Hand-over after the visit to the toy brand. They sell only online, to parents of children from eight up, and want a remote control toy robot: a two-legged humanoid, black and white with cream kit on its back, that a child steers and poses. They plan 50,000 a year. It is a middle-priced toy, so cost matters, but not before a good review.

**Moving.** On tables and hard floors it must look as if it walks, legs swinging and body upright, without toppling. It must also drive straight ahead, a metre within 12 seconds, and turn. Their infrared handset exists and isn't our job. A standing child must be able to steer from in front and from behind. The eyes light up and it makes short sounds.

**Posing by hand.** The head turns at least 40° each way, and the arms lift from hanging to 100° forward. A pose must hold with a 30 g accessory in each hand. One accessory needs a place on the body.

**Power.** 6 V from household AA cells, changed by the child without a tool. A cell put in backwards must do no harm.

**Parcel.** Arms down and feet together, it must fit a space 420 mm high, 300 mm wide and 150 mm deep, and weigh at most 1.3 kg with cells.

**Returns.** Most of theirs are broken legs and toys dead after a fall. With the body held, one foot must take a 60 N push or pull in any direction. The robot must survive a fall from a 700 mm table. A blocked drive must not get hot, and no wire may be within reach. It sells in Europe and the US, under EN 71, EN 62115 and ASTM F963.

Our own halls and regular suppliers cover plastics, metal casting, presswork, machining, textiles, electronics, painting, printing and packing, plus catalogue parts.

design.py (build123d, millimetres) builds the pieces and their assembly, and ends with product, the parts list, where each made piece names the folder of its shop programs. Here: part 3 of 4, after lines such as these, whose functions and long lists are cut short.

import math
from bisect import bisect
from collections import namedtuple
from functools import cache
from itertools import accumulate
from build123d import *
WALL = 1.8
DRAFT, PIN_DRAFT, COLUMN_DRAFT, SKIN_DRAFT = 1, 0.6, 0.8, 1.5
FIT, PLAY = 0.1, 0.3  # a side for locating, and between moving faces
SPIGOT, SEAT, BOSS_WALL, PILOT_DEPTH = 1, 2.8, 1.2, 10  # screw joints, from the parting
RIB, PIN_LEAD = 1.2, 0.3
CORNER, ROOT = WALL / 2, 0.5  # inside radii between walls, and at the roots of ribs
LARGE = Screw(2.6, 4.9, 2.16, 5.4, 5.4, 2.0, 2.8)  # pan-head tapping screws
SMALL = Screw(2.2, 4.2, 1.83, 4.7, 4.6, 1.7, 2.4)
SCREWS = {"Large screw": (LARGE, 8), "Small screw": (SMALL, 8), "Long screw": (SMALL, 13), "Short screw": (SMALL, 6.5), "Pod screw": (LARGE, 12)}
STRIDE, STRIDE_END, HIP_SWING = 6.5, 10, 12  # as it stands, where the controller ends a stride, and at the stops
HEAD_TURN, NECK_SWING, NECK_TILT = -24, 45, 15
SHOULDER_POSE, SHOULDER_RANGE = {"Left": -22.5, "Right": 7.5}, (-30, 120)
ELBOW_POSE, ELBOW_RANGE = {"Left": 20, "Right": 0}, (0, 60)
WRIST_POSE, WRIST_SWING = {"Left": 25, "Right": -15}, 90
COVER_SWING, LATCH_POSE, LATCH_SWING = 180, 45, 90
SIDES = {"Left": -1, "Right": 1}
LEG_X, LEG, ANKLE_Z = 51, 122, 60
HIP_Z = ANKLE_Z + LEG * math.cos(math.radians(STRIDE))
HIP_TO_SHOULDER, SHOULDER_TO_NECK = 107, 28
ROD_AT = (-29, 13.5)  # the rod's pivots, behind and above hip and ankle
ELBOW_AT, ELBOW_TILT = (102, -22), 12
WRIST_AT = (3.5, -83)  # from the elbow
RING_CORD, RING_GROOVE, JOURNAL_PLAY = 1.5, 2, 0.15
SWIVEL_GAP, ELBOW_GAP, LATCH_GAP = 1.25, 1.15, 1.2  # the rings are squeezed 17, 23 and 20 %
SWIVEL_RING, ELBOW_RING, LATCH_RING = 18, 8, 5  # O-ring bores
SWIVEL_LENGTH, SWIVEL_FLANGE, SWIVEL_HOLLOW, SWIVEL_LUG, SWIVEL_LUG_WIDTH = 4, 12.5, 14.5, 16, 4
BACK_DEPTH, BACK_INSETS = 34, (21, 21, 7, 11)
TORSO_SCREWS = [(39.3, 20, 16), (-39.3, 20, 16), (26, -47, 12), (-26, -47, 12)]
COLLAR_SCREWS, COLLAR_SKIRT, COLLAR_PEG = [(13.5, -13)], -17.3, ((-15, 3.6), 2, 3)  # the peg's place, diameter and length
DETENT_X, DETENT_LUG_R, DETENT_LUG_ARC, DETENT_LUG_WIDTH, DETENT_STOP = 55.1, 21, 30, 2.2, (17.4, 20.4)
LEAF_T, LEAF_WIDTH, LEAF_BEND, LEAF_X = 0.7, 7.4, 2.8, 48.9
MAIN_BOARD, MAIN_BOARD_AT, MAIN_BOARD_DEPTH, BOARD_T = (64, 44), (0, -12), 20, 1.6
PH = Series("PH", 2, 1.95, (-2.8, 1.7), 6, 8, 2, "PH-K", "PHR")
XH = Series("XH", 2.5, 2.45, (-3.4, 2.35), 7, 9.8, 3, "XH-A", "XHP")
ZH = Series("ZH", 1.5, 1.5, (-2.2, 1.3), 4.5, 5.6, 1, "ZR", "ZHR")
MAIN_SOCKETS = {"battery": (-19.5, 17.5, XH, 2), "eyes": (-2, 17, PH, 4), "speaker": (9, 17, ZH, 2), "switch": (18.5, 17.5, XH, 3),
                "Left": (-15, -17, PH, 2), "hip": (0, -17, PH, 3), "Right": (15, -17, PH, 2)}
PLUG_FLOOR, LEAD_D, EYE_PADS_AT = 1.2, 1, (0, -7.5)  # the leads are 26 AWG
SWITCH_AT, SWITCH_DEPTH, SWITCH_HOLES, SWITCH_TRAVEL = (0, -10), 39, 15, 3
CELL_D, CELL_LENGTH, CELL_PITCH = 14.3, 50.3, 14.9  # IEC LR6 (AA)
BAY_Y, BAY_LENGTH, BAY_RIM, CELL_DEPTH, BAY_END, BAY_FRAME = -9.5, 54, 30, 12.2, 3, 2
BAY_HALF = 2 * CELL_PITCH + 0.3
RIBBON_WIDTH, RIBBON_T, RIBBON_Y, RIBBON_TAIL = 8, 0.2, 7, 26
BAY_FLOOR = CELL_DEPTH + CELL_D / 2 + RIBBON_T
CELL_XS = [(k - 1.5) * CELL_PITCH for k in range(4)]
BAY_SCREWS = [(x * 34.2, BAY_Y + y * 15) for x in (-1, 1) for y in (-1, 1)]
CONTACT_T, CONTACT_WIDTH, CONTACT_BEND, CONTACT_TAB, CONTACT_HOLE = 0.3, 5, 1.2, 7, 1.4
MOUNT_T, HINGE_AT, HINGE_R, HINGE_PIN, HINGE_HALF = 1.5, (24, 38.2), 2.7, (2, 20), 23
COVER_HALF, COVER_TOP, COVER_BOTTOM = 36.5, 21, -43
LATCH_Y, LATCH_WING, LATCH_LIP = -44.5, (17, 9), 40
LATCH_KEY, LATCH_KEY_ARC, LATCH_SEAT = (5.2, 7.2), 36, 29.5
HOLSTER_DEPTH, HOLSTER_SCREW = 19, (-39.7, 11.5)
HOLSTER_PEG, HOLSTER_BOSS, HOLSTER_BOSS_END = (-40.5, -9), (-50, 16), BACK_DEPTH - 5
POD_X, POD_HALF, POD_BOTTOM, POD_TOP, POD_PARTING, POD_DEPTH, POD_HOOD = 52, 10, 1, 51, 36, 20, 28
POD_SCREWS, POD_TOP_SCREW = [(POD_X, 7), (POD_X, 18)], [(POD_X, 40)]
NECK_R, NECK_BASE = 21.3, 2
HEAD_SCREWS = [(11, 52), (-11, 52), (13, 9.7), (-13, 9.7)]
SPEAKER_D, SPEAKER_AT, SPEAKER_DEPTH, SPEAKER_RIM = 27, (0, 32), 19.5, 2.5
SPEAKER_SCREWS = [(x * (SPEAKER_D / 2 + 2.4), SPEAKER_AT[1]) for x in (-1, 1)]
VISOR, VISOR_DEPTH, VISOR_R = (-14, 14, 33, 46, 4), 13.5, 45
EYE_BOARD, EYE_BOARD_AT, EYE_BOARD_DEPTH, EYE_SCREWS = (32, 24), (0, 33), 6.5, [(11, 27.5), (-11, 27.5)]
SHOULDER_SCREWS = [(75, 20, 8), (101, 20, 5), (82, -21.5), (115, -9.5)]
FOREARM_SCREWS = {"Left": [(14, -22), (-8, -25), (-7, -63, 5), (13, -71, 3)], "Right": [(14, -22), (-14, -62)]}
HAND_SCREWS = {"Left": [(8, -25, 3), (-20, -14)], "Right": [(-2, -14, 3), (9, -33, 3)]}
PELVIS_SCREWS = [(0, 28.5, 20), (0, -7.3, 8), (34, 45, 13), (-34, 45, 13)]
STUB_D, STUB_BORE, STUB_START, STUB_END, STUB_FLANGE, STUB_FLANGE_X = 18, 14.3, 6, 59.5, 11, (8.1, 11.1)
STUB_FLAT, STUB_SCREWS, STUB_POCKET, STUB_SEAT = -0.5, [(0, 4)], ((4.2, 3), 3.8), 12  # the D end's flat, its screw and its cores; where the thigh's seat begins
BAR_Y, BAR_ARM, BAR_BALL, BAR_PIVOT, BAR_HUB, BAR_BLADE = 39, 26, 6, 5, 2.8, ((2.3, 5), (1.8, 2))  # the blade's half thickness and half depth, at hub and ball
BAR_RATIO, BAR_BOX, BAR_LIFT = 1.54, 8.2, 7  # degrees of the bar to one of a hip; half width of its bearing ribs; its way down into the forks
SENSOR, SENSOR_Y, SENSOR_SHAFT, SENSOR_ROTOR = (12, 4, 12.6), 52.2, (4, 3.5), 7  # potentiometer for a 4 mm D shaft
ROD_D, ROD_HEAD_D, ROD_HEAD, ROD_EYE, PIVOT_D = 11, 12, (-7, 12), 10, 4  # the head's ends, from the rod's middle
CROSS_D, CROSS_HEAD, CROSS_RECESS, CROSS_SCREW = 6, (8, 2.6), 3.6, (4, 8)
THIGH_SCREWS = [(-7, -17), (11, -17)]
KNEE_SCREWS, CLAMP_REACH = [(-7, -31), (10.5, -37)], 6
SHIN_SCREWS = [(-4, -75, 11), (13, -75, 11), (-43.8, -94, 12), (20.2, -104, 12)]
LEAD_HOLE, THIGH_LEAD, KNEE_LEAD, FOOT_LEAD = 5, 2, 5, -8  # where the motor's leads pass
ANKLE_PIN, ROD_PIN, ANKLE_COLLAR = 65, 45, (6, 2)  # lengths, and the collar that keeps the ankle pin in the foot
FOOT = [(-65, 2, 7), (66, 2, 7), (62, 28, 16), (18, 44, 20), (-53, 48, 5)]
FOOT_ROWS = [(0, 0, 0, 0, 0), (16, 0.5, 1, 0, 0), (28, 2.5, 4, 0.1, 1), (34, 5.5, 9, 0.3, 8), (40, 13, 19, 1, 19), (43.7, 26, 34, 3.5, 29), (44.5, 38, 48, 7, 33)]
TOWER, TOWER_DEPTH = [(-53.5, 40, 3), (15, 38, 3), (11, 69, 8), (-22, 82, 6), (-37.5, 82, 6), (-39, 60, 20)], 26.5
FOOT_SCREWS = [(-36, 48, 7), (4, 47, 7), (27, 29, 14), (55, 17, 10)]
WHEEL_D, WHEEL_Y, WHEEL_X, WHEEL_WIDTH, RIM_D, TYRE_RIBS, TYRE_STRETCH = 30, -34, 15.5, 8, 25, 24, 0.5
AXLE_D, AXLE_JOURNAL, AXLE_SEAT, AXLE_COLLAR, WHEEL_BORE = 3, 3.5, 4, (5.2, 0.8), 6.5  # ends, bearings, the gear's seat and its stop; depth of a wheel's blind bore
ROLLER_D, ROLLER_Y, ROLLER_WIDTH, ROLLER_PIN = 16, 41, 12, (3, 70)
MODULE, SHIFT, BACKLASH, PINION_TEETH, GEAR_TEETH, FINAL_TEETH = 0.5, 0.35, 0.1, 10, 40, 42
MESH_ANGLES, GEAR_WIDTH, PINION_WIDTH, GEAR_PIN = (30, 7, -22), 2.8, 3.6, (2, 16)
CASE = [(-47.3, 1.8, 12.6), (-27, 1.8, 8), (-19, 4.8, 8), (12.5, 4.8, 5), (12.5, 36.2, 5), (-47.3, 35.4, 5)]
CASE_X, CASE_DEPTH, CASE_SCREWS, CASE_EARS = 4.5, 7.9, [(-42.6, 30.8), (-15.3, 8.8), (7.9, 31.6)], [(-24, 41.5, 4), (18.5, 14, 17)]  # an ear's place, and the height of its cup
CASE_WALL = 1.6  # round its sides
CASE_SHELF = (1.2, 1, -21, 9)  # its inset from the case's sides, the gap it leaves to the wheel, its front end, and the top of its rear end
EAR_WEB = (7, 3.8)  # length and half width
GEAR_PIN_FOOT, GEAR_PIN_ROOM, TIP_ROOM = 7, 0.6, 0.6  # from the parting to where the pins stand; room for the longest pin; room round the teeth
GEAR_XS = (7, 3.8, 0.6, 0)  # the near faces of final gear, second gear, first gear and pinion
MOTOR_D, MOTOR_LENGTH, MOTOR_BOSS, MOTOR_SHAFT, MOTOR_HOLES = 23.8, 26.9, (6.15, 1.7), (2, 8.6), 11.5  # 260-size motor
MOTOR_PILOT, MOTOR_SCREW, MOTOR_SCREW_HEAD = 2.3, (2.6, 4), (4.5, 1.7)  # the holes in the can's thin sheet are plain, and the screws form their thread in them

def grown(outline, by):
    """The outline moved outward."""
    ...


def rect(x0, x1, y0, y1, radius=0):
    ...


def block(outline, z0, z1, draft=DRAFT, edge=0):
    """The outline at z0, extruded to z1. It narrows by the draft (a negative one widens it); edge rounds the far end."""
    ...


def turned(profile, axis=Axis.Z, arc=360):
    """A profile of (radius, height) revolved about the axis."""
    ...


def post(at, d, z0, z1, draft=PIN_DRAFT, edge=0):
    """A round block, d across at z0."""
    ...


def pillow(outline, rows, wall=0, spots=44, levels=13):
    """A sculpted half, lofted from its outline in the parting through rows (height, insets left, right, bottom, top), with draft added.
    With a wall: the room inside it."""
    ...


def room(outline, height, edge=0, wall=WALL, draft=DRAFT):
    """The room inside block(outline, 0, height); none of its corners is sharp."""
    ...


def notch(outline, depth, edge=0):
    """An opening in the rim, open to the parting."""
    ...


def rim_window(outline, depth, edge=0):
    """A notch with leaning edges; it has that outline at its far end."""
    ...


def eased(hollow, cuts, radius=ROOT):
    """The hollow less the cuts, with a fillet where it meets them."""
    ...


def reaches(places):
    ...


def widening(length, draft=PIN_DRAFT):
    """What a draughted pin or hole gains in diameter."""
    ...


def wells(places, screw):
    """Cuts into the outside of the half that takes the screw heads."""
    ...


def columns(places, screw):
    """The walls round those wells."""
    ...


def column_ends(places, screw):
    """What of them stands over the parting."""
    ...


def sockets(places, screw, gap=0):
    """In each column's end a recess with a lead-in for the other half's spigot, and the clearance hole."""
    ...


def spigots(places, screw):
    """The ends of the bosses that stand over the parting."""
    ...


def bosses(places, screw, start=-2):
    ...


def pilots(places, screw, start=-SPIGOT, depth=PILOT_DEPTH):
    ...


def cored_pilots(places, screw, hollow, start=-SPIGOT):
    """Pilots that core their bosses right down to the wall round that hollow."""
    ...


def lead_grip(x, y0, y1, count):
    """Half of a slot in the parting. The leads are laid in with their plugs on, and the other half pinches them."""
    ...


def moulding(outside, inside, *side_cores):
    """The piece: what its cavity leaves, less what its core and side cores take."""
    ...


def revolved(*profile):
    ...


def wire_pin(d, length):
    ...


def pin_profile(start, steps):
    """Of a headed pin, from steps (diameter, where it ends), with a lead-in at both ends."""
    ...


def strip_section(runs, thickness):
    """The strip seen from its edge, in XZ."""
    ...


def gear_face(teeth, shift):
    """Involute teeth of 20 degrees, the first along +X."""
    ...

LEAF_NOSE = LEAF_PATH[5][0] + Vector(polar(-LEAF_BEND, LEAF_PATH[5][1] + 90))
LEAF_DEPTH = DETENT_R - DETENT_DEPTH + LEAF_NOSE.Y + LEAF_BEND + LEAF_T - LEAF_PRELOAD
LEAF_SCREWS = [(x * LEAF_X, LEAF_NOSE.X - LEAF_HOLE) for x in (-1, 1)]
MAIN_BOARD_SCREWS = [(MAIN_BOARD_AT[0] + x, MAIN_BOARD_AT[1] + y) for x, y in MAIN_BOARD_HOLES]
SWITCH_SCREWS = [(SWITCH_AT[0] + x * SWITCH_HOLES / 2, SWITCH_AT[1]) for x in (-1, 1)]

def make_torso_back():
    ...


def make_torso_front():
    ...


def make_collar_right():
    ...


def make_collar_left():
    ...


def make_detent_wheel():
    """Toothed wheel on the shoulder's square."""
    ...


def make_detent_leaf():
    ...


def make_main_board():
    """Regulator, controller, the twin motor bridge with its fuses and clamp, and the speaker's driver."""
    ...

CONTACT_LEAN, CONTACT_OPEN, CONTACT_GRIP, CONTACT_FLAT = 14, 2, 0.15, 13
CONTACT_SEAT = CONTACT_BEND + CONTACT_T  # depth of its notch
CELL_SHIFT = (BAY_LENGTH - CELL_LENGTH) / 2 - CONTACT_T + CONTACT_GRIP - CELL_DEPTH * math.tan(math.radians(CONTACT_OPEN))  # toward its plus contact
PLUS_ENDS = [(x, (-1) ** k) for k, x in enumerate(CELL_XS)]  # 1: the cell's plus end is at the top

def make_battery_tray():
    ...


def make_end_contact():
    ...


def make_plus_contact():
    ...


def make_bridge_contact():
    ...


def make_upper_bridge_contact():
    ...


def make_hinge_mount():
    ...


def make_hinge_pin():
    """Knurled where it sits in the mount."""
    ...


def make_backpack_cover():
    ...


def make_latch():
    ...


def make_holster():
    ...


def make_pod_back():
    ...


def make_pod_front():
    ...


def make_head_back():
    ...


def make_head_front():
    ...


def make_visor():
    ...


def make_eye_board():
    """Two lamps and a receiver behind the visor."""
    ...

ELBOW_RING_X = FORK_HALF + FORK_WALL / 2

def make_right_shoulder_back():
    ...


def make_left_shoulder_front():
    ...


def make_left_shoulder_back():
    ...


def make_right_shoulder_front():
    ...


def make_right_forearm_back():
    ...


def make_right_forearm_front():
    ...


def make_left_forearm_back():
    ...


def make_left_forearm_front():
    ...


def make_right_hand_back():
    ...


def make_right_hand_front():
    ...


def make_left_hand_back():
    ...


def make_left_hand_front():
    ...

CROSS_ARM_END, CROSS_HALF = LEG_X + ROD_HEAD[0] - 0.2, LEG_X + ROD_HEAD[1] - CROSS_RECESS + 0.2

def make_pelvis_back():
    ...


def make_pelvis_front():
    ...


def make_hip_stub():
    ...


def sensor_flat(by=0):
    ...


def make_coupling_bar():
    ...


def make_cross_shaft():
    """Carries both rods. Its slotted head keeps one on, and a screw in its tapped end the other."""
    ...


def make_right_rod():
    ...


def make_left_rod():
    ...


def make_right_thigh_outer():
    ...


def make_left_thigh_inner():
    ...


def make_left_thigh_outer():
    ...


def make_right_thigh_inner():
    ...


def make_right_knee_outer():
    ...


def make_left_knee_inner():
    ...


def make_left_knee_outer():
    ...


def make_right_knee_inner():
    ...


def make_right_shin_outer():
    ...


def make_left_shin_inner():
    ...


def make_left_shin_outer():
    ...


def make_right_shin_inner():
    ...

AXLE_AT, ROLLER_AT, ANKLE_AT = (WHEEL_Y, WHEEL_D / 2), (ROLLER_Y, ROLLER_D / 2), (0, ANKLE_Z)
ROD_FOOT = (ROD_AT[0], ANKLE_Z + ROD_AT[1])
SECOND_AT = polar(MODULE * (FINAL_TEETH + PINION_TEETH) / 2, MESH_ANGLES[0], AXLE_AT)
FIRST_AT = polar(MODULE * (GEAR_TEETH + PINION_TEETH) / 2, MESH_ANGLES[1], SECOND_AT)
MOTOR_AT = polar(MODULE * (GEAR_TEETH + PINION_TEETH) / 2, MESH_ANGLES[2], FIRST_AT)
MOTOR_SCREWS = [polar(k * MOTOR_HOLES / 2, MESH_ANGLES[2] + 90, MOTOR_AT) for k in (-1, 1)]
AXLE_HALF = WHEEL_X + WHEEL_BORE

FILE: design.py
FINAL_WIDTH, PINION_BORE = GEAR_WIDTH + 0.4, CASE_X - CASE_DEPTH + MOTOR_SHAFT[1] - GEAR_XS[3]
EAR_BOSSES = [((x, y), CASE_X + cup + WALL) for x, y, cup in CASE_EARS]


@cache
def foot_skin(wall=0):
    """A flared shoe with a tower that stands up inside the shin."""
    with BuildPart() as skin:
        add(pillow(FOOT, FOOT_ROWS, wall))
        add(room(TOWER, TOWER_DEPTH, 2) if wall else block(TOWER, 0, TOWER_DEPTH, edge=2))
    return skin.part


def foot_windows():
    """For the rod, the wheels and the roller."""
    return [rim_window(rect(ROD_FOOT[0] - 7.4, ROD_FOOT[0] + 7.4, ROD_FOOT[1] + 1.2, 90), ROD_EYE / 2 + 0.2),
            rim_window(rect(WHEEL_Y - 11.6, WHEEL_Y + 12.6, -1, 5.5), WHEEL_X + WHEEL_WIDTH + 1.5), rim_window(rect(ROLLER_Y - 8, ROLLER_Y + 8, -1, 4.5), ROLLER_WIDTH / 2 + 0.2)]


@cache
def foot_forms(heads):
    with BuildPart() as outside:
        add(foot_skin())
        if heads:
            add(column_ends(FOOT_SCREWS, LARGE))
            add(wells(FOOT_SCREWS, LARGE), mode=Mode.SUBTRACT)
    with BuildPart() as inside:
        # bosses for the pins of rod, ankle and roller, and for the gearbox, and a grip for the leads
        seats = [post(at, PIVOT_D + 3.2, start, 60, -PIN_DRAFT) for at, start in ((ROD_FOOT, ROD_EYE / 2 + PLAY), (ANKLE_AT, ANKLE_COLLAR[1] / 2 + 0.15))]
        screwed = columns(FOOT_SCREWS, LARGE) if heads else [*bosses(FOOT_SCREWS, LARGE), *[boss for at, start in EAR_BOSSES for boss in bosses([at], LARGE, start)]]
        add(eased(foot_skin(WALL), [*seats, *screwed]))
        add(block(rect(ROLLER_Y - 3.1, ROLLER_Y + 3.1, -4, ROLLER_AT[1] + 3.1, 3), ROLLER_WIDTH / 2 + PLAY, 60, -PIN_DRAFT), mode=Mode.SUBTRACT)
        if heads:
            add(sockets(FOOT_SCREWS, LARGE))
        else:
            add([*cored_pilots(FOOT_SCREWS, LARGE, foot_skin(WALL)), *[hole for at, start in EAR_BOSSES for hole in cored_pilots([at], LARGE, foot_skin(WALL), start)]])
        add([post(ROD_FOOT, PIVOT_D + 0.43, 4, ROD_PIN / 2 + 0.2), post(ANKLE_AT, PIVOT_D + 2 * FIT + widening(TOWER_DEPTH), 0, 30), post(ROLLER_AT, ROLLER_PIN[0] + 0.72, 5, ROLLER_PIN[1] / 2 + 0.2),
             lead_grip(FOOT_LEAD, 68, 84, 2), *foot_windows()])
    return outside.part, inside.part


def make_foot_right_half():
    return moulding(*foot_forms(False))


def make_foot_left_half():
    return mirror(moulding(*foot_forms(True)), Plane.YZ)


@cache
def gearbox_forms(lid):
    """The case carries the motor on its outside, and the gear pins are pressed into it."""
    floor, way, r = CASE_DEPTH - WALL, 1 if lid else -1, GEAR_PIN[0] / 2
    ends = [(at, way * (x + (GEAR_WIDTH + PINION_WIDTH) * lid - CASE_X) + 0.15) for at, x in ((SECOND_AT, GEAR_XS[1]), (FIRST_AT, GEAR_XS[2]))]
    nose, seat = WHEEL_X - 0.15 - way * CASE_X, GEAR_PIN[1] - GEAR_PIN_FOOT + GEAR_PIN_ROOM if lid else GEAR_PIN_FOOT
    pin_seat = lambda end: [(0, end - 1), (r + 0.35, end - 1), (r + 0.35, end), (r + 0.06, end + PIN_LEAD), (r + (0.02 if lid else -0.02), seat), (0, seat)]
    with BuildPart() as outside:
        add(block(CASE, 0, CASE_DEPTH, edge=1))
        add(post(AXLE_AT, AXLE_JOURNAL + 4, floor + 0.5, nose))
        if lid:
            for (x, y, cup), toward_case in zip(CASE_EARS, (270, 180)):  # a web and two ribs tie each ear's cup to the case
                ribs = [block(rect(0, EAR_WEB[0], *sorted((k * EAR_WEB[1], k * (EAR_WEB[1] - WALL)))), 0, min(cup + WALL, CASE_DEPTH - 1)) for k in (-1, 1)]
                add([Location((x, y, 0), toward_case) * tie for tie in (block(rect(0, EAR_WEB[0], -EAR_WEB[1], EAR_WEB[1]), 0, WALL), *ribs)])
            add([*[post((x, y), LARGE.well + 3.2, 0, cup + WALL) for x, y, cup in CASE_EARS], *[post(at, 5, floor + 0.5, seat + 0.9) for at, _ in ends]])
            add(wells(CASE_SCREWS, SMALL), mode=Mode.SUBTRACT)
        else:
            add(spigots(CASE_SCREWS, SMALL))
            # a shelf carries the case's underside on to the wheel, and keeps fingers from the motor's leads
            inset, gap, front, top = CASE_SHELF
            under = block(grown(CASE, -inset), floor + 0.5, WHEEL_X + CASE_X - gap) & block(rect(-60, front, -5, top), floor, 20)
            add(under - block(grown(CASE, -inset - CASE_WALL), floor, 20, -DRAFT))
    with BuildPart() as inside:
        add(notch(grown(CASE, 0.02 - CASE_WALL), floor, CASE_WALL / 2))
        wheel_room = post(FIRST_AT, MODULE * (GEAR_TEETH + 2 - 2 * SHIFT) + 2 * TIP_ROOM, CASE_X - GEAR_XS[2] + PLAY, -2, -PIN_DRAFT)
        stands = [post(at, 4.2, end, CASE_DEPTH, -PIN_DRAFT) for at, end in ends]
        add([*columns(CASE_SCREWS, SMALL), *(stands if lid else [stands[0] - wheel_room, stands[1]])], mode=Mode.SUBTRACT)
        add([*(sockets(CASE_SCREWS, SMALL) if lid else pilots(CASE_SCREWS, SMALL, depth=7.7)), *[Pos(*at) * turned(pin_seat(end)) for at, end in ends],
             post(AXLE_AT, AXLE_JOURNAL + 2 * FIT + widening(nose - floor + 1), floor - 1, nose + 0.5)])
        if lid:
            add([hole for x, y, cup in CASE_EARS for hole in (post((x, y), LARGE.well + widening(cup + 1), -1, cup), post((x, y), LARGE.clear, cup - 1, cup + 3, 0))])
        else:
            add([post(MOTOR_AT, MOTOR_BOSS[0] + FIT, 4, 10, 0), *[post(at, LARGE.clear, 4, 10, 0) for at in MOTOR_SCREWS]])
    return outside.part, inside.part


def make_gearbox_lid():
    return moulding(*gearbox_forms(True))


def make_gearbox_case():
    return mirror(moulding(*gearbox_forms(False)), Plane.YZ)


def make_pinion():
    """Pressed on the motor's shaft down to the floor of its bore."""
    with BuildPart() as pinion:
        extrude(gear_face(PINION_TEETH, SHIFT), PINION_BORE + 1)
        with Locations((0, 0, PINION_BORE + 1)):
            CounterSinkHole(MOTOR_SHAFT[0] / 2 - 0.025, MOTOR_SHAFT[0] / 2 + 0.3, PINION_BORE, 90)
    return pinion.part


def make_step_gear():
    """Wheel and pinion in one, free on a steel pin."""
    r = GEAR_PIN[0] / 2 + 0.05
    with BuildPart() as gear:
        extrude(gear_face(GEAR_TEETH, -SHIFT), GEAR_WIDTH)
        add(turned([(3.8, 1.5), (7.6, 1.5), (7.8, GEAR_WIDTH), (3.6, GEAR_WIDTH)]), mode=Mode.SUBTRACT)
        extrude(Pos(0, 0, GEAR_WIDTH) * gear_face(PINION_TEETH, SHIFT), PINION_WIDTH)
        with Locations(Plane.XY.reverse()):
            CounterSinkHole(r, r + PIN_LEAD, counter_sink_angle=90)
    return gear.part


def make_final_gear():
    """Its bore passes the axle's end and journal freely, and is pressed on the knurled seat until the hub meets the collar."""
    hub = FINAL_WIDTH - AXLE_COLLAR[1]
    with BuildPart() as gear:
        extrude(gear_face(FINAL_TEETH, -SHIFT), FINAL_WIDTH)
        add(turned([(0, hub), (4.1, hub), (4.2, 1.6), (8.1, 1.6), (8.3, FINAL_WIDTH), (0, FINAL_WIDTH)]), mode=Mode.SUBTRACT)
        with Locations((0, 0, hub)):
            CounterSinkHole(AXLE_SEAT / 2 - 0.04, AXLE_SEAT / 2 + 0.2, counter_sink_angle=90)
    return gear.part


AXLE_KNURLS = [(-AXLE_HALF + 1, -WHEEL_X - 0.5), (GEAR_XS[0] + AXLE_COLLAR[1], GEAR_XS[0] + FINAL_WIDTH), (WHEEL_X + 0.5, AXLE_HALF - 1)]
AXLE_PROFILE = pin_profile(-AXLE_HALF, [(AXLE_D, -WHEEL_X), (AXLE_JOURNAL, GEAR_XS[0]), (AXLE_COLLAR[0], AXLE_KNURLS[1][0]), (AXLE_SEAT, AXLE_KNURLS[1][1]), (AXLE_JOURNAL, WHEEL_X), (AXLE_D, AXLE_HALF)])


def make_axle():
    """Stepped, so that its knurled ends clear the bearings and the final gear's bore."""
    return revolved(*AXLE_PROFILE)


def cored_wheel(d, width, hub, bore_side, flange=0.04):
    """A rim and a hub of that radius on a web; bore_side runs from the hub's end back to the web's face."""
    r, taper = d / 2, widening(width) / 2
    with BuildPart() as wheel:
        add(revolved((r + flange, 0), (r + flange, 1), (r + 0.04, 1), (r + 0.04 - taper, width - 0.3), (r - 0.3, width), (r - 1.6, width), (r - 1.8, WALL),
                     (hub + 0.2, WALL), (hub, width), *bore_side))
        fillet(wheel.edges().filter_by(GeomType.CIRCLE).filter_by_position(Axis.Z, WALL - 0.01, WALL + 0.01), CORNER)
    return wheel.part


def make_wheel():
    """Pressed on until the axle's end meets the floor of its bore."""
    r, floor = AXLE_D / 2 - 0.04, WHEEL_WIDTH - WHEEL_BORE
    return cored_wheel(RIM_D, WHEEL_WIDTH, r + 1.8, [(r + PIN_LEAD, WHEEL_WIDTH), (r, WHEEL_WIDTH - PIN_LEAD), (r, floor), (0, floor), (0, 0)], 1)


def make_roller():
    r = ROLLER_PIN[0] / 2 + 0.06
    return cored_wheel(ROLLER_D, ROLLER_WIDTH, r + 1.8, [(r + widening(ROLLER_WIDTH) / 2, ROLLER_WIDTH), (r, PIN_LEAD), (r + PIN_LEAD, 0)])


def make_roller_pin():
    return wire_pin(*ROLLER_PIN)


ANKLE_PROFILE = pin_profile(-ANKLE_PIN / 2, [(PIVOT_D, -ANKLE_COLLAR[1] / 2), (ANKLE_COLLAR[0], ANKLE_COLLAR[1] / 2), (PIVOT_D, ANKLE_PIN / 2)])


def make_ankle_pin():
    """Its collar is shut in between the halves of the foot."""
    return revolved(*ANKLE_PROFILE)


def make_rod_pin():
    return wire_pin(PIVOT_D, ROD_PIN)


def make_tyre():
    """A ribbed band, stretched over the rim."""
    with BuildPart() as tyre:
        with BuildSketch():
            Circle(WHEEL_D / 2)
            Circle(RIM_D / 2 - TYRE_STRETCH, mode=Mode.SUBTRACT)
            with PolarLocations(WHEEL_D / 2, TYRE_RIBS, 180 / TYRE_RIBS):
                Circle(0.6, mode=Mode.SUBTRACT)
        extrude(amount=WHEEL_WIDTH - 1)
    return tyre.part


# ---------------------------------------------------------------- bought parts
def make_tapping_screw(screw, length):
    r, head = screw.d / 2, screw.head / 2
    return revolved((0, -length), (0.2 * r, -length), (r, 0.8 * screw.d - length), (r, 0), (head, 0), (head, 0.58 * screw.height), (0.67 * head, screw.height), (0, screw.height))


def make_motor_screw():
    (d, length), (head, height) = MOTOR_SCREW, MOTOR_SCREW_HEAD
    return revolved((0, -length), (0.4 * d, -length), (d / 2, 0.4 * d - length), (d / 2, 0), (head / 2, 0), (head / 2, 0.6 * height), (head / 3, height), (0, height))

def make_cross_screw():
    r, length = CROSS_SCREW[0] / 2, CROSS_SCREW[1]
    return revolved((0, -length), (r, -length), (r, 0), (4, 0), (4, 1.8), (2.7, 3.1), (0, 3.1))


def make_washer():
    return revolved((1.6, 0), (3.5, 0), (3.5, 0.5), (1.6, 0.5))


def make_dowel(d, length):
    r, lead = d / 2, d / 10
    return revolved((0, 0), (r - lead, 0), (r, lead), (r, length - lead), (r - lead, length), (0, length))


def make_o_ring(bore_d):
    with BuildPart() as ring:
        Torus((bore_d + RING_CORD) / 2, RING_CORD / 2)
    return ring.part


def make_cell():
    r, end = CELL_D / 2, CELL_LENGTH - 1.2
    return revolved((0, 0), (r - 0.4, 0), (r, 0.5), (r, end - 0.5), (r - 0.4, end), (2.55, end), (2.55, CELL_LENGTH), (0, CELL_LENGTH))


def make_ribbon():
    side = BAY_HALF - BAY_FLOOR * math.tan(math.radians(DRAFT)) - RIBBON_T
    with BuildPart() as ribbon:
        extrude(Pos(-side, 0) * strip_section([2 * side - 1, (90, 0.9), RIBBON_TAIL], RIBBON_T), RIBBON_WIDTH / 2, both=True)
    return ribbon.part


MOTOR_TAGS = [(0, y * 8, -MOTOR_LENGTH - 2) for y in (-1, 1)]


def make_motor():
    r, boss = MOTOR_D / 2, MOTOR_BOSS[0] / 2
    with BuildPart() as motor:
        add(turned([(0, -MOTOR_LENGTH - 2), (4.25, -MOTOR_LENGTH - 2), (4.25, -MOTOR_LENGTH), (r, -MOTOR_LENGTH, 1), (r, 0, 1.5), (boss, 0), (boss, MOTOR_BOSS[1]), (0, MOTOR_BOSS[1])]))
        with Locations(*MOTOR_TAGS):
            Box(2.9, 0.4, 4)
        with Locations((0, 0, MOTOR_BOSS[1])):
            Hole(MOTOR_SHAFT[0] / 2 + 0.03)
        with Locations((MOTOR_HOLES / 2, 0), (-MOTOR_HOLES / 2, 0)):
            Hole(MOTOR_PILOT / 2, 3.5)
    return motor.part


def make_motor_rotor():
    """Its tail shows in the rear boss, where the press backs it."""
    r, end, tail = MOTOR_SHAFT[0] / 2, MOTOR_SHAFT[1], -MOTOR_LENGTH - 2.5
    return revolved((0, tail), (r, tail), (r, end - 0.2), (r - 0.2, end), (0, end))


SENSOR_LUGS = [(x * 3, SENSOR[1] + 1, 4.5) for x in (-1, 0, 1)]


def make_hip_sensor():
    with BuildPart() as sensor:
        with Locations((0, SENSOR[1] / 2, 0)):
            Box(*SENSOR)
            Cylinder(SENSOR_ROTOR / 2 + 0.03, SENSOR[1], rotation=(90, 0, 0), mode=Mode.SUBTRACT)
        with Locations(*SENSOR_LUGS):
            Box(1.4, 2, 0.3)
    return sensor.part


def make_hip_sensor_rotor():
    start = SENSOR_Y - BAR_Y
    with BuildPart() as rotor:
        add(turned(rect(0, SENSOR_ROTOR / 2, start + 0.1, start + SENSOR[1]), Axis.Y))
        add(turned(rect(0, SENSOR_SHAFT[0] / 2 + 0.01, start - 1, start + 6), Axis.Y) - sensor_flat(0.01), mode=Mode.SUBTRACT)
    return rotor.part


def socket_outline(series, ways):
    half = (ways - 1) * series.pitch / 2 + series.end
    return rect(-half, half, *series.sides)


def plug_body(series, ways, by=0):
    """The part of a plug that enters its socket, with the rib that keys it."""
    key = rect(-0.5 - by, 0.5 + by, 0, series.sides[1])
    return block(grown(socket_outline(series, ways), by - 0.5), PLUG_FLOOR, series.height, 0) + block(key, PLUG_FLOOR, series.height, 0)


def make_socket(series, ways):
    with BuildPart() as socket:
        add(block(socket_outline(series, ways), 0, series.height, 0))
        add(plug_body(series, ways), mode=Mode.SUBTRACT)
    return socket.part


def make_plug(series, ways):
    with BuildPart() as plug:
        add([plug_body(series, ways, 0.02), block(socket_outline(series, ways), series.height, series.mated, 0)])
    return plug.part


def make_speaker():
    r = SPEAKER_D / 2
    return revolved((0, -3), (6.5, -3), (6.5, -0.5), (r - 4, 0), (r, 0), (r, SPEAKER_RIM), (r - 1.5, SPEAKER_RIM), (5, 1), (0, 1.5))


def make_switch():
    with BuildPart() as switch:
        Box(19.5, 5.7, 0.5, align=(Align.CENTER, Align.CENTER, Align.MAX))
        Box(10.5, 5.7, 5, align=(Align.CENTER, Align.CENTER, Align.MAX))
        with Locations((-3, 0, -6), (0, 0, -6), (3, 0, -6)):
            Box(0.5, 1.5, 3)
        with Locations((SWITCH_HOLES / 2, 0), (-SWITCH_HOLES / 2, 0)):
            Hole(SMALL.clear / 2)
        Box(3 + SWITCH_TRAVEL, 3.1, 4.1, mode=Mode.SUBTRACT)
    return switch.part


def make_switch_slider():
    with BuildPart() as slider:
        with Locations((0, 0, -2)):
            Box(3, 3, 12, align=(Align.CENTER, Align.CENTER, Align.MIN))
    return slider.part


# ---------------------------------------------------------------- where everything stands
BACK, FLIP, SIDEWAYS = Rot(90, 0, 0), Rot(0, 180, 0), Plane.YZ.location
hips = Pos(0, 0, HIP_Z)
shoulders = hips * Pos(0, 0, HIP_TO_SHOULDER)
pelvis, torso = hips * BACK, shoulders * BACK
collar = shoulders * Pos(0, 0, SHOULDER_TO_NECK) * SIDEWAYS
head = shoulders * Pos(0, 0, SHOULDER_TO_NECK) * Rot(-NECK_TILT, 0, 0) * Rot(0, 0, HEAD_TURN) * BACK
latch = torso * Location((0, LATCH_Y, LATCH_LIP + PLAY), LATCH_POSE)
bar = hips * Pos(0, 0, BAR_Y) * Rot(0, 0, -BAR_RATIO * STRIDE) * BACK
hip_sensor = pelvis * Pos(0, SENSOR_Y)
cross_shaft = hips * Pos(0, *ROD_AT) * SIDEWAYS
arm, elbow, forearm, hand, detent, leg, inward, stub, rod, foot, outward = ({} for _ in range(11))
for side, s in SIDES.items():
    arm[side] = torso * Rot(SHOULDER_POSE[side], 0, 0)
    elbow[side] = arm[side] * Location((s * ELBOW_AT[0], ELBOW_AT[1], 0), s * ELBOW_TILT)
    forearm[side] = elbow[side] * Rot(ELBOW_POSE[side], 0, 0) * Rot(0, 0, -s * ELBOW_TILT)
    hand[side] = forearm[side] * Pos(s * WRIST_AT[0], WRIST_AT[1]) * Rot(0, WRIST_POSE[side], 0)
    detent[side] = arm[side] * Plane((s * DETENT_X, 0, 0), x_dir=(0, 0, 1) if s > 0 else (0, 1, 0), z_dir=(-s, 0, 0)).location
    outward[side], inward[side] = (Location(), FLIP)[::s]
    leg[side] = hips * Pos(s * LEG_X, 0, 0) * Rot(s * STRIDE, 0, 0) * SIDEWAYS
    stub[side] = hips * Rot(s * STRIDE, 0, 0) * SIDEWAYS * outward[side] * Pos(0, 0, STUB_FLANGE_X[0])
    rod[side] = hips * Pos(s * LEG_X, *ROD_AT) * Rot(s * STRIDE, 0, 0) * BACK
    foot[side] = Pos(s * LEG_X, s * LEG * math.sin(math.radians(STRIDE)), 0) * SIDEWAYS

meshed = lambda angle, wheel: angle + 180 + 180 / PINION_TEETH + (angle - wheel) * GEAR_TEETH / PINION_TEETH
second_turn = meshed(MESH_ANGLES[0], MESH_ANGLES[0])
first_turn = meshed(MESH_ANGLES[1], second_turn)
motor_turn = meshed(MESH_ANGLES[2], first_turn)
motor = {side: foot[side] * Location((*MOTOR_AT, CASE_X - CASE_DEPTH), MESH_ANGLES[2] + 90) for side in SIDES}
cell_depth = BAY_RIM - CELL_DEPTH
speaker = head * Pos(*SPEAKER_AT, SPEAKER_DEPTH)
switch = torso * Pos(*SWITCH_AT, -SWITCH_DEPTH) * FLIP
main_board = torso * Pos(*MAIN_BOARD_AT, -MAIN_BOARD_DEPTH - BOARD_T)
eye_board = head * Pos(*EYE_BOARD_AT, -EYE_BOARD_DEPTH) * FLIP
latch_seat = torso * Pos(0, LATCH_Y, LATCH_SEAT - LATCH_GAP) * FLIP
connectors = {name: (main_board * Pos(x, y, BOARD_T), (series, ways)) for name, (x, y, series, ways) in MAIN_SOCKETS.items()}
connectors["eye board"] = eye_board * Pos(*EYE_PADS_AT) * FLIP, (PH, 4)
CONNECTOR_KINDS = list(dict.fromkeys(kind for _, kind in connectors.values()))
of_kind = lambda *wanted: {name: [frame] for name, (frame, kind) in connectors.items() if kind == wanted}


def connector_name(piece, series, ways):
    return f"{piece} {ways}-way" if series == PH else f"{piece} {series.name} {ways}-way"


def clip(x, end):
    """A contact on the upper (1) or lower (-1) end wall of the tray."""
    return torso * Plane((x, BAY_Y + end * (BAY_LENGTH / 2 + BAY_END + CONTACT_T - CONTACT_GRIP), BAY_RIM - CONTACT_SEAT - CONTACT_TAB), x_dir=(0, 0, 1), z_dir=(0, -end, 0)).location


def driven(frame, places, height=SEAT, flip=1, turn=Location()):
    """Screws whose heads bear at that height, less their columns' reach."""
    return [frame * Pos(flip * x, y, height - reach) * turn for (x, y), reach in reaches(places)]


def each(groups):
    return [place for group in groups.values() for place in group]


def names(piece, groups):
    """The copies' names, group by group."""
    numbers = iter(range(1, 100))
    return {key: [f"{piece}-{next(numbers)}" for _ in group] for key, group in groups.items()}


large_screws = {"torso": driven(torso, TORSO_SCREWS), "pelvis": driven(pelvis, PELVIS_SCREWS),
                "board": driven(torso, MAIN_BOARD_SCREWS, -MAIN_BOARD_DEPTH)}
small_screws = {"head": driven(head, HEAD_SCREWS), "collar": driven(collar * FLIP, COLLAR_SCREWS, flip=-1), "holster": driven(torso, [HOLSTER_SCREW], BACK_DEPTH + WALL),
                "pod": driven(torso, POD_TOP_SCREW, POD_PARTING - SEAT, turn=FLIP), "latch": [latch_seat * Pos(0, 0, 0.5)]}
long_screws = {"bay": driven(torso, BAY_SCREWS, BACK_DEPTH + MOUNT_T), "eyes": driven(head, EYE_SCREWS, -EYE_BOARD_DEPTH)}
short_screws = {"switch": driven(torso, SWITCH_SCREWS, 0.5 - SWITCH_DEPTH), "speaker": driven(head, SPEAKER_SCREWS, SPEAKER_DEPTH - 0.5, turn=FLIP),
                "holster": driven(torso, [HOLSTER_BOSS], HOLSTER_BOSS_END - WALL, turn=FLIP), "leaves": driven(torso, LEAF_SCREWS, LEAF_T - LEAF_DEPTH)}
for side, s in SIDES.items():
    large_screws |= {f"{side} knee": driven(leg[side] * inward[side], KNEE_SCREWS, flip=-s), f"{side} shin": driven(leg[side] * inward[side], SHIN_SCREWS, flip=-s),
                     f"{side} foot": driven(foot[side] * FLIP, FOOT_SCREWS, flip=-1), f"{side} ears": driven(foot[side] * FLIP, CASE_EARS, -CASE_X, flip=-1),
                     f"{side} hip": driven(leg[side] * outward[side], STUB_SCREWS, STUB_END - LEG_X + WALL)}
    small_screws |= {f"{side} shoulder": driven(arm[side], SHOULDER_SCREWS, flip=s), f"{side} forearm": driven(forearm[side], FOREARM_SCREWS[side], flip=s),
                     f"{side} hand": driven(hand[side], HAND_SCREWS[side], flip=s), f"{side} thigh": driven(leg[side] * inward[side], THIGH_SCREWS, flip=-s),
                     f"{side} gearbox": driven(foot[side], CASE_SCREWS, CASE_X + SEAT)}

if __name__ == "__main__":
    large_screw, small_screw, long_screw, short_screw, pod_screw = (make_tapping_screw(*size) for size in SCREWS.values())
    swivel_ring, elbow_ring, hinge_pin, gear_pin = make_o_ring(SWIVEL_RING), make_o_ring(ELBOW_RING), make_hinge_pin(), make_dowel(*GEAR_PIN)
    ankle_pin, rod_pin, roller_pin = make_ankle_pin(), make_rod_pin(), make_roller_pin()
    cell, bridge_contact, washer, leaf, detent_wheel = make_cell(), make_bridge_contact(), make_washer(), make_detent_leaf(), make_detent_wheel()
    hip_stub, socket, plug = make_hip_stub(), {kind: make_socket(*kind) for kind in CONNECTOR_KINDS}, {kind: make_plug(*kind) for kind in CONNECTOR_KINDS}
    foot_right, foot_left, case, lid, motor_can, rotor = make_foot_right_half(), make_foot_left_half(), make_gearbox_case(), make_gearbox_lid(), make_motor(), make_motor_rotor()
    motor_screw, pinion, step_gear, final_gear, axle = make_motor_screw(), make_pinion(), make_step_gear(), make_final_gear(), make_axle()
    wheel, tyre, roller = make_wheel(), make_tyre(), make_roller()
    wheel_places = [foot[side] * Pos(*AXLE_AT) * turn * Pos(0, 0, WHEEL_X + WHEEL_WIDTH) * FLIP for side in SIDES for turn in (Location(), FLIP)]
    ring_height = SWIVEL_LENGTH / 2 + PLAY
    assembly = Compound(children=[
        torso * make_torso_back(),  # Torso back-1
        torso * FLIP * make_torso_front(),  # Torso front-1
        collar * make_collar_right(),  # Collar right-1
        collar * FLIP * make_collar_left(),  # Collar left-1
        main_board * make_main_board(),  # Main board-1
        *[place * socket[PH, 2] for place in each(of_kind(PH, 2))],  # Socket 2-way
        *[place * socket[PH, 3] for place in each(of_kind(PH, 3))],  # Socket 3-way
        *[place * socket[PH, 4] for place in each(of_kind(PH, 4))],  # Socket 4-way
        *[place * socket[XH, 2] for place in each(of_kind(XH, 2))],  # Socket XH 2-way
        *[place * socket[XH, 3] for place in each(of_kind(XH, 3))],  # Socket XH 3-way
        *[place * socket[ZH, 2] for place in each(of_kind(ZH, 2))],  # Socket ZH 2-way
        *[place * plug[PH, 2] for place in each(of_kind(PH, 2))],  # Plug 2-way
        *[place * plug[PH, 3] for place in each(of_kind(PH, 3))],  # Plug 3-way
        *[place * plug[PH, 4] for place in each(of_kind(PH, 4))],  # Plug 4-way
        *[place * plug[XH, 2] for place in each(of_kind(XH, 2))],  # Plug XH 2-way
        *[place * plug[XH, 3] for place in each(of_kind(XH, 3))],  # Plug XH 3-way
        *[place * plug[ZH, 2] for place in each(of_kind(ZH, 2))],  # Plug ZH 2-way
        switch * make_switch(),  # Switch-1
        switch * Pos(SWITCH_TRAVEL / 2, 0, 0) * make_switch_slider(),  # Switch slider-1
        *[torso * Plane((s * LEAF_X, LEAF_NOSE.X, -LEAF_DEPTH), x_dir=(0, -1, 0), z_dir=(0, 0, 1)).location * leaf for s in SIDES.values()],  # Detent leaf
        torso * Pos(0, BAY_Y, BAY_RIM) * FLIP * make_battery_tray(),  # Battery tray-1
        torso * Pos(0, BAY_Y + RIBBON_Y, BAY_RIM - BAY_FLOOR) * make_ribbon(),  # Ribbon-1
        clip(CELL_XS[0], 1) * make_plus_contact(),  # Plus contact-1
        clip(CELL_XS[-1], 1) * make_end_contact(),  # End contact-1
        *[clip(x, -1) * bridge_contact for x in (-CELL_PITCH, CELL_PITCH)],  # Bridge contact
        clip(0, 1) * make_upper_bridge_contact(),  # Upper bridge contact-1
        *[torso * Pos(x, BAY_Y + end * CELL_SHIFT, cell_depth) * Rot(-90 * end, 0, 0) * Pos(0, 0, -CELL_LENGTH / 2) * cell for x, end in PLUS_ENDS],  # Cell
        torso * Pos(0, 0, BACK_DEPTH) * make_hinge_mount(),  # Hinge mount-1
        torso * Pos(0, 0, HINGE_AT[1]) * make_backpack_cover(),  # Backpack cover-1
        *[torso * Pos(s * (COVER_HALF - 0.5 - HINGE_PIN[1] / 2), *HINGE_AT) * Rot(0, -90 * s, 0) * hinge_pin for s in SIDES.values()],  # Hinge pin
        latch * make_latch(),  # Latch-1
        latch_seat * Pos(0, 0, -LATCH_GAP / 2) * make_o_ring(LATCH_RING),  # Latch ring-1
        *[place * washer for place in (latch_seat, *[at * Pos(0, 0, -0.5) for at in short_screws["speaker"]])],  # Washer
        torso * Pos(0, 0, BACK_DEPTH) * make_holster(),  # Holster-1
        torso * Pos(0, 0, POD_PARTING) * make_pod_back(),  # Pod back-1
        torso * Pos(0, 0, POD_PARTING) * FLIP * make_pod_front(),  # Pod front-1
        head * make_head_back(),  # Head back-1
        head * FLIP * make_head_front(),  # Head front-1
        head * Pos(0, 0, -VISOR_DEPTH) * FLIP * make_visor(),  # Visor-1
        eye_board * make_eye_board(),  # Eye board-1
        speaker * make_speaker(),  # Speaker-1
        *[place * BACK * swivel_ring for place in (head * Pos(0, NECK_BASE - ring_height), *[hand[side] * Pos(0, ring_height - PLAY) for side in SIDES])],  # Swivel ring
        arm["Left"] * make_left_shoulder_back(),  # Left shoulder back-1
        arm["Left"] * FLIP * make_left_shoulder_front(),  # Left shoulder front-1
        arm["Right"] * make_right_shoulder_back(),  # Right shoulder back-1
        arm["Right"] * FLIP * make_right_shoulder_front(),  # Right shoulder front-1
        *[detent[side] * detent_wheel for side in SIDES],  # Detent wheel
        forearm["Left"] * make_left_forearm_back(),  # Left forearm back-1
        forearm["Left"] * FLIP * make_left_forearm_front(),  # Left forearm front-1
        forearm["Right"] * make_right_forearm_back(),  # Right forearm back-1
        forearm["Right"] * FLIP * make_right_forearm_front(),  # Right forearm front-1
        *[elbow[side] * Pos(x * ELBOW_RING_X, 0, 0) * SIDEWAYS * elbow_ring for side in SIDES for x in (-1, 1)],  # Elbow ring
        hand["Left"] * make_left_hand_back(),  # Left hand back-1
        hand["Left"] * FLIP * make_left_hand_front(),  # Left hand front-1
        hand["Right"] * make_right_hand_back(),  # Right hand back-1
        hand["Right"] * FLIP * make_right_hand_front(),  # Right hand front-1
        pelvis * make_pelvis_back(),  # Pelvis back-1
        pelvis * FLIP * make_pelvis_front(),  # Pelvis front-1
        bar * make_coupling_bar(),  # Coupling bar-1
        hip_sensor * make_hip_sensor(),  # Hip sensor-1
        bar * make_hip_sensor_rotor(),  # Hip sensor rotor-1
        *[stub[side] * hip_stub for side in SIDES],  # Hip stub
        cross_shaft * make_cross_shaft(),  # Cross shaft-1
        cross_shaft * Pos(0, 0, -CROSS_HALF) * FLIP * make_cross_screw(),  # Cross screw-1
        rod["Left"] * make_left_rod(),  # Left rod-1
        rod["Right"] * make_right_rod(),  # Right rod-1
        leg["Left"] * make_left_thigh_inner(),  # Left thigh inner-1
        leg["Left"] * FLIP * make_left_thigh_outer(),  # Left thigh outer-1
        leg["Right"] * FLIP * make_right_thigh_inner(),  # Right thigh inner-1
        leg["Right"] * make_right_thigh_outer(),  # Right thigh outer-1
        leg["Left"] * make_left_knee_inner(),  # Left knee inner-1
        leg["Left"] * FLIP * make_left_knee_outer(),  # Left knee outer-1
        leg["Right"] * FLIP * make_right_knee_inner(),  # Right knee inner-1
        leg["Right"] * make_right_knee_outer(),  # Right knee outer-1
        leg["Left"] * make_left_shin_inner(),  # Left shin inner-1
        leg["Left"] * FLIP * make_left_shin_outer(),  # Left shin outer-1
        leg["Right"] * FLIP * make_right_shin_inner(),  # Right shin inner-1
        leg["Right"] * make_right_shin_outer(),  # Right shin outer-1
        *[foot[side] * Pos(*ANKLE_AT) * ankle_pin for side in SIDES],  # Ankle pin
        *[foot[side] * Pos(*ROD_FOOT) * rod_pin for side in SIDES],  # Rod pin
        *[foot[side] * foot_right for side in SIDES],  # Foot right half
        *[foot[side] * FLIP * foot_left for side in SIDES],  # Foot left half
        *[foot[side] * Pos(0, 0, CASE_X) * FLIP * case for side in SIDES],  # Gearbox case
        *[foot[side] * Pos(0, 0, CASE_X) * lid for side in SIDES],  # Gearbox lid
        *[motor[side] * motor_can for side in SIDES],  # Motor
        *[motor[side] * rotor for side in SIDES],  # Motor rotor
        *[place * motor_screw for side in SIDES for place in driven(foot[side], MOTOR_SCREWS, CASE_X - CASE_DEPTH + WALL)],  # Motor screw
        *[foot[side] * Location((*MOTOR_AT, GEAR_XS[3] + PINION_BORE + 1), motor_turn) * Rot(180, 0, 0) * pinion for side in SIDES],  # Pinion
        *[foot[side] * Location((*at, x), turn) * step_gear for side in SIDES for at, x, turn in ((FIRST_AT, GEAR_XS[2], first_turn), (SECOND_AT, GEAR_XS[1], second_turn))],  # Step gear
        *[foot[side] * Pos(*at, CASE_X - GEAR_PIN_FOOT) * gear_pin for side in SIDES for at in (FIRST_AT, SECOND_AT)],  # Gear pin
        *[foot[side] * Location((*AXLE_AT, GEAR_XS[0] + FINAL_WIDTH), MESH_ANGLES[0]) * Rot(180, 0, 0) * final_gear for side in SIDES],  # Final gear
        *[foot[side] * Pos(*AXLE_AT) * axle for side in SIDES],  # Axle
        *[place * wheel for place in wheel_places],  # Wheel
        *[place * Pos(0, 0, 1) * tyre for place in wheel_places],  # Tyre
        *[foot[side] * Pos(*ROLLER_AT, -ROLLER_WIDTH / 2) * roller for side in SIDES],  # Roller
        *[foot[side] * Pos(*ROLLER_AT) * roller_pin for side in SIDES],  # Roller pin
        *[place * large_screw for place in each(large_screws)],  # Large screw
        *[place * small_screw for place in each(small_screws)],  # Small screw
        *[place * long_screw for place in each(long_screws)],  # Long screw
        *[place * short_screw for place in each(short_screws)],  # Short screw
        *[place * pod_screw for place in driven(torso, POD_SCREWS, BACK_DEPTH - WALL, turn=FLIP)],  # Pod screw
    ])

    # ------------------------------------------------------------ the product
    def point(frame, *local):
        return [round(v, 3) for v in (frame * Pos(*local)).position]

    def toward(frame, *local):
        return [round(v, 5) for v in ((frame * Pos(*local)).position - frame.position).normalized()]

    def copies(piece, side, each_side=1):
        first = 1 + each_side * list(SIDES).index(side)
        return [f"{piece}-{first + k}" for k in range(each_side)]

    def copy(piece, side):
        return copies(piece, side)[0]

    def halves(side, link, *which):
        return [f"{side} {link} {half}-1" for half in which or ("back", "front")]

    def made(finish, *pieces, material="ABS"):
        return {name: {"folder": name.lower().replace(" ", "_"), "material": material, "finish": finish} for name in pieces}

    def of_both(links, *which):
        return [f"{side} {link} {half}" for side in SIDES for link in links for half in which]

    def hinge(name, on, moves, frame, at, axis, span=None, pose=0, **more):
        return {"name": name, "type": "hinge", "on": on, "moves": moves, "at": point(frame, *at), "axis": toward(frame, *axis),
                **({"range": [round(v - pose, 2) for v in span]} if span else {}), **more}

    def put(what, frame=None, way=(0, 0, 1), travel=60):
        return {"put": [what] if isinstance(what, str) else what, **({"from": toward(frame, *way), "travel": travel} if frame else {})}

    def group(name, *steps):
        return [{"group": name, "steps": list(steps)}]

    def stretched(*rings):
        return {"put": list(rings), "in_place": "opened"}  # an O-ring isn't opened, but stretched over its journal

    def lead(colour, *stations):
        """Each station: body, frame, point and direction in that frame."""
        return {"d": LEAD_D, "finish": f"{colour} plastic", "through": [[body, point(frame, *at), toward(frame, *way)] for body, frame, at, way in stations]}

    def plug_pin(name, pin, way=1):
        """Where a lead leaves its plug (1), or enters it (-1)."""
        frame, (series, ways) = connectors[name]
        return "head" if name == "eye board" else "trunk", frame, ((pin - (ways - 1) / 2) * series.pitch, 0, series.mated), (0, 0, way)

    def of_connectors(piece):
        return {name: found[0] for kind in CONNECTOR_KINDS for name, found in names(connector_name(piece, *kind), of_kind(*kind)).items()}

    BLACK, WHITE, CREAM, NATURAL = "#15151a glossy plastic", "#e6ecf2 glossy plastic", "#e4e0b8 plastic", "#f2efe4 plastic"
    UP, DOWN, X, Y, ORIGIN = (0, 0, 1), (0, 0, -1), (1, 0, 0), (0, 1, 0), (0, 0, 0)
    large, small, long, short = names("Large screw", large_screws), names("Small screw", small_screws), names("Long screw", long_screws), names("Short screw", short_screws)
    socket_of, plug_of = of_connectors("Socket"), of_connectors("Plug")
    contacts = ["Plus contact-1", "End contact-1", "Bridge contact-1", "Bridge contact-2", "Upper bridge contact-1"]
    motor_name, switch_name = "DC motor 260 size, knurled shaft, 6 V, 5470 rpm, 0.97 mNm, stall 0.7 A", "slide switch SPDT, 15 mm fixing centres, 30 V 2 A"
    sensor_name = "rotary position potentiometer 10k, for a 4 mm D shaft"
    pieces = {
        **made(WHITE, "Torso back", *of_both(["forearm"], "back", "front"), *of_both(["thigh", "shin"], "inner", "outer")),
        **made(BLACK, "Torso front", "Collar right", "Collar left", "Head back", "Head front", "Battery tray", "Pelvis back", "Pelvis front", "Left rod", "Right rod",
                  *of_both(["shoulder", "hand"], "back", "front"), *of_both(["knee"], "inner", "outer"), "Foot right half", "Foot left half"),
        **made(CREAM, "Hinge mount", "Backpack cover", "Latch", "Holster", "Pod back", "Pod front"),
        **made(NATURAL, "Detent wheel", "Hip stub", "Gearbox case", "Gearbox lid", "Pinion", "Step gear", "Final gear", "Wheel", "Roller", material="acetal (POM)"),
        **made("zinc", "Coupling bar", material="zinc"),
        **made("clear red", "Visor", material="PC"),
        **made("black rubber", "Tyre", material="TPE"),
        "Detent leaf": {"folder": "detent_leaf", "material": "stainless spring steel 301", "finish": "stainless steel", "flexible": True},
        **{name: {**piece, "flexible": True} for name, piece in made("nickel", "Plus contact", "End contact", "Bridge contact", "Upper bridge contact", material="spring steel").items()},
        **made("zinc steel", "Axle", "Cross shaft", "Hinge pin", "Ankle pin", "Rod pin", "Roller pin", material="cold-heading steel C10C"),
        "Main board": {"folder": "main_board", "material": "FR4", "finish": "green"},
        "Eye board": {"folder": "eye_board", "material": "FR4", "finish": "green"},
        # the motor weighs 28 g in all; its moving piece is the bare shaft, and the armature is counted with the can
        "Motor": {"bought": motor_name, "material": "steel", "finish": "zinc steel", "grams": 27},
        "Motor rotor": {"bought": motor_name, "material": "steel", "finish": "steel", "grams": 1},
        "Switch": {"bought": switch_name, "material": "steel", "finish": "zinc steel", "grams": 1},
        "Switch slider": {"bought": switch_name, "material": "PA6", "finish": "black plastic", "grams": 0.2},
        "Hip sensor": {"bought": sensor_name, "material": "PA6", "finish": "black plastic", "grams": 0.7},
        "Hip sensor rotor": {"bought": sensor_name, "material": "PA6", "finish": "white plastic", "grams": 0.1},
        **{connector_name(piece, series, ways): {"bought": f"JST {series.name} {part}, {series.amps} A", "material": "PA6", "finish": NATURAL, "grams": round(0.025 * series.pitch * ways, 2)}
           for series, ways in CONNECTOR_KINDS for piece, part in (("Socket", f"socket B{ways}B-{series.socket}"), ("Plug", f"plug {series.plug}-{ways} with crimp contacts"))},
        "Speaker": {"bought": f"speaker {SPEAKER_D} mm, 8 ohm 0.5 W", "material": "steel", "finish": "zinc steel", "grams": 6},
        "Cell": {"bought": "CELL AA", "grams": 23},
        "Ribbon": {"bought": f"woven polyester ribbon, {RIBBON_WIDTH} mm", "material": "fabric", "finish": "red fabric", "grams": 0.1},
        "Washer": {"bought": "ISO7089 M3"},
        "Motor screw": {"bought": f"thread-forming pan-head screw for steel sheet, trilobular, M{MOTOR_SCREW[0]} x {MOTOR_SCREW[1]}", "material": "steel", "finish": "zinc steel", "grams": 0.3,
                        "threads": [{"male": True, "d": MOTOR_SCREW[0], "pitch": -0.45, "from": [0, 0, 0], "to": [0, 0, -MOTOR_SCREW[1]]}]},
        "Cross screw": {"bought": f"ISO7045 M{CROSS_SCREW[0]}x{CROSS_SCREW[1]}"},  # bought with a locking patch on the thread
        **{f"{name} ring": {"bought": f"ORING {d}x{RING_CORD}"} for name, d in (("Swivel", SWIVEL_RING), ("Elbow", ELBOW_RING), ("Latch", LATCH_RING))},
        "Gear pin": {"bought": f"ISO2338 {GEAR_PIN[0]}x{GEAR_PIN[1]}"},
        **{name: {"bought": f"TAPPING {screw.d}x{length}"} for name, (screw, length) in SCREWS.items()},
    }
    bodies = {"trunk": ["Torso back-1"],
              "head": ["Head back-1", "Head front-1", "Visor-1", "Eye board-1", socket_of["eye board"], plug_of["eye board"], "Speaker-1", "Washer-2", "Washer-3", "Swivel ring-1", *small["head"], *long["eyes"], *short["speaker"]],
              "cover": ["Backpack cover-1"], "latch": ["Latch-1", "Latch ring-1", "Washer-1", *small["latch"]], "slider": ["Switch slider-1"], "bar": ["Coupling bar-1", "Hip sensor rotor-1"]}
    joins = [*[[f"Hinge pin-{k}", "Hinge mount-1", "press"] for k in (1, 2)], ["Ribbon-1", "Battery tray-1", "glue"],  # the ribbon is glued at its far end only
             *[[name, "Battery tray-1", "clamp"] for name in contacts],
             *[[socket_of[name], "Eye board-1" if name == "eye board" else "Main board-1", "solder"] for name in connectors], *[[plug_of[name], socket_of[name], "press"] for name in connectors]]
    joints = [hinge("neck", "trunk", "head", head, ORIGIN, Y, (-NECK_SWING, NECK_SWING), HEAD_TURN, holds_by=["Swivel ring-1", "Collar right-1"]),
              hinge("latch", "trunk", "latch", latch, ORIGIN, UP, (0, LATCH_SWING), LATCH_POSE, holds_by=["Latch ring-1", "Torso back-1"]),
              hinge("cover", "trunk", "cover", torso, (0, *HINGE_AT), (-1, 0, 0), (0, COVER_SWING), after={"latch": LATCH_SWING - LATCH_POSE}, holds_by="hand"),
              {"name": "switch", "type": "slide", "on": "trunk", "moves": "slider", "at": point(switch, *ORIGIN), "axis": toward(switch, *X), "range": [-SWITCH_TRAVEL, 0],
               "holds_by": ["Switch slider-1", "Switch-1"]},
              hinge("coupling", "trunk", "bar", bar, ORIGIN, Y)]
    stops = [{"joint": "neck", "at": s * NECK_SWING - HEAD_TURN, "between": ["Head front-1", f"Collar {half}-1"]} for s, half in ((-1, "right"), (1, "left"))]
    stops += [{"joint": "latch", "at": at - LATCH_POSE, "between": ["Latch-1", "Torso back-1"]} for at in (0, LATCH_SWING)]
    stops += [{"joint": "cover", "at": at, "between": ["Backpack cover-1", "Hinge mount-1"]} for at in (0, COVER_SWING)]
    # each ball of the bar works in its fork: the true law is sin(bar) = 1.5 tan(hip), which the fixed ratio meets within 2 %
    couples = [{"follows": "coupling", "drive": "right hip", "ratio": -BAR_RATIO, "between": ["Coupling bar-1", "Hip stub-2"]},
               {"follows": "left hip", "drive": "coupling", "ratio": round(1 / BAR_RATIO, 4), "between": ["Hip stub-1", "Coupling bar-1"]}]
    loops, drives, cables, order = [], [], [], []
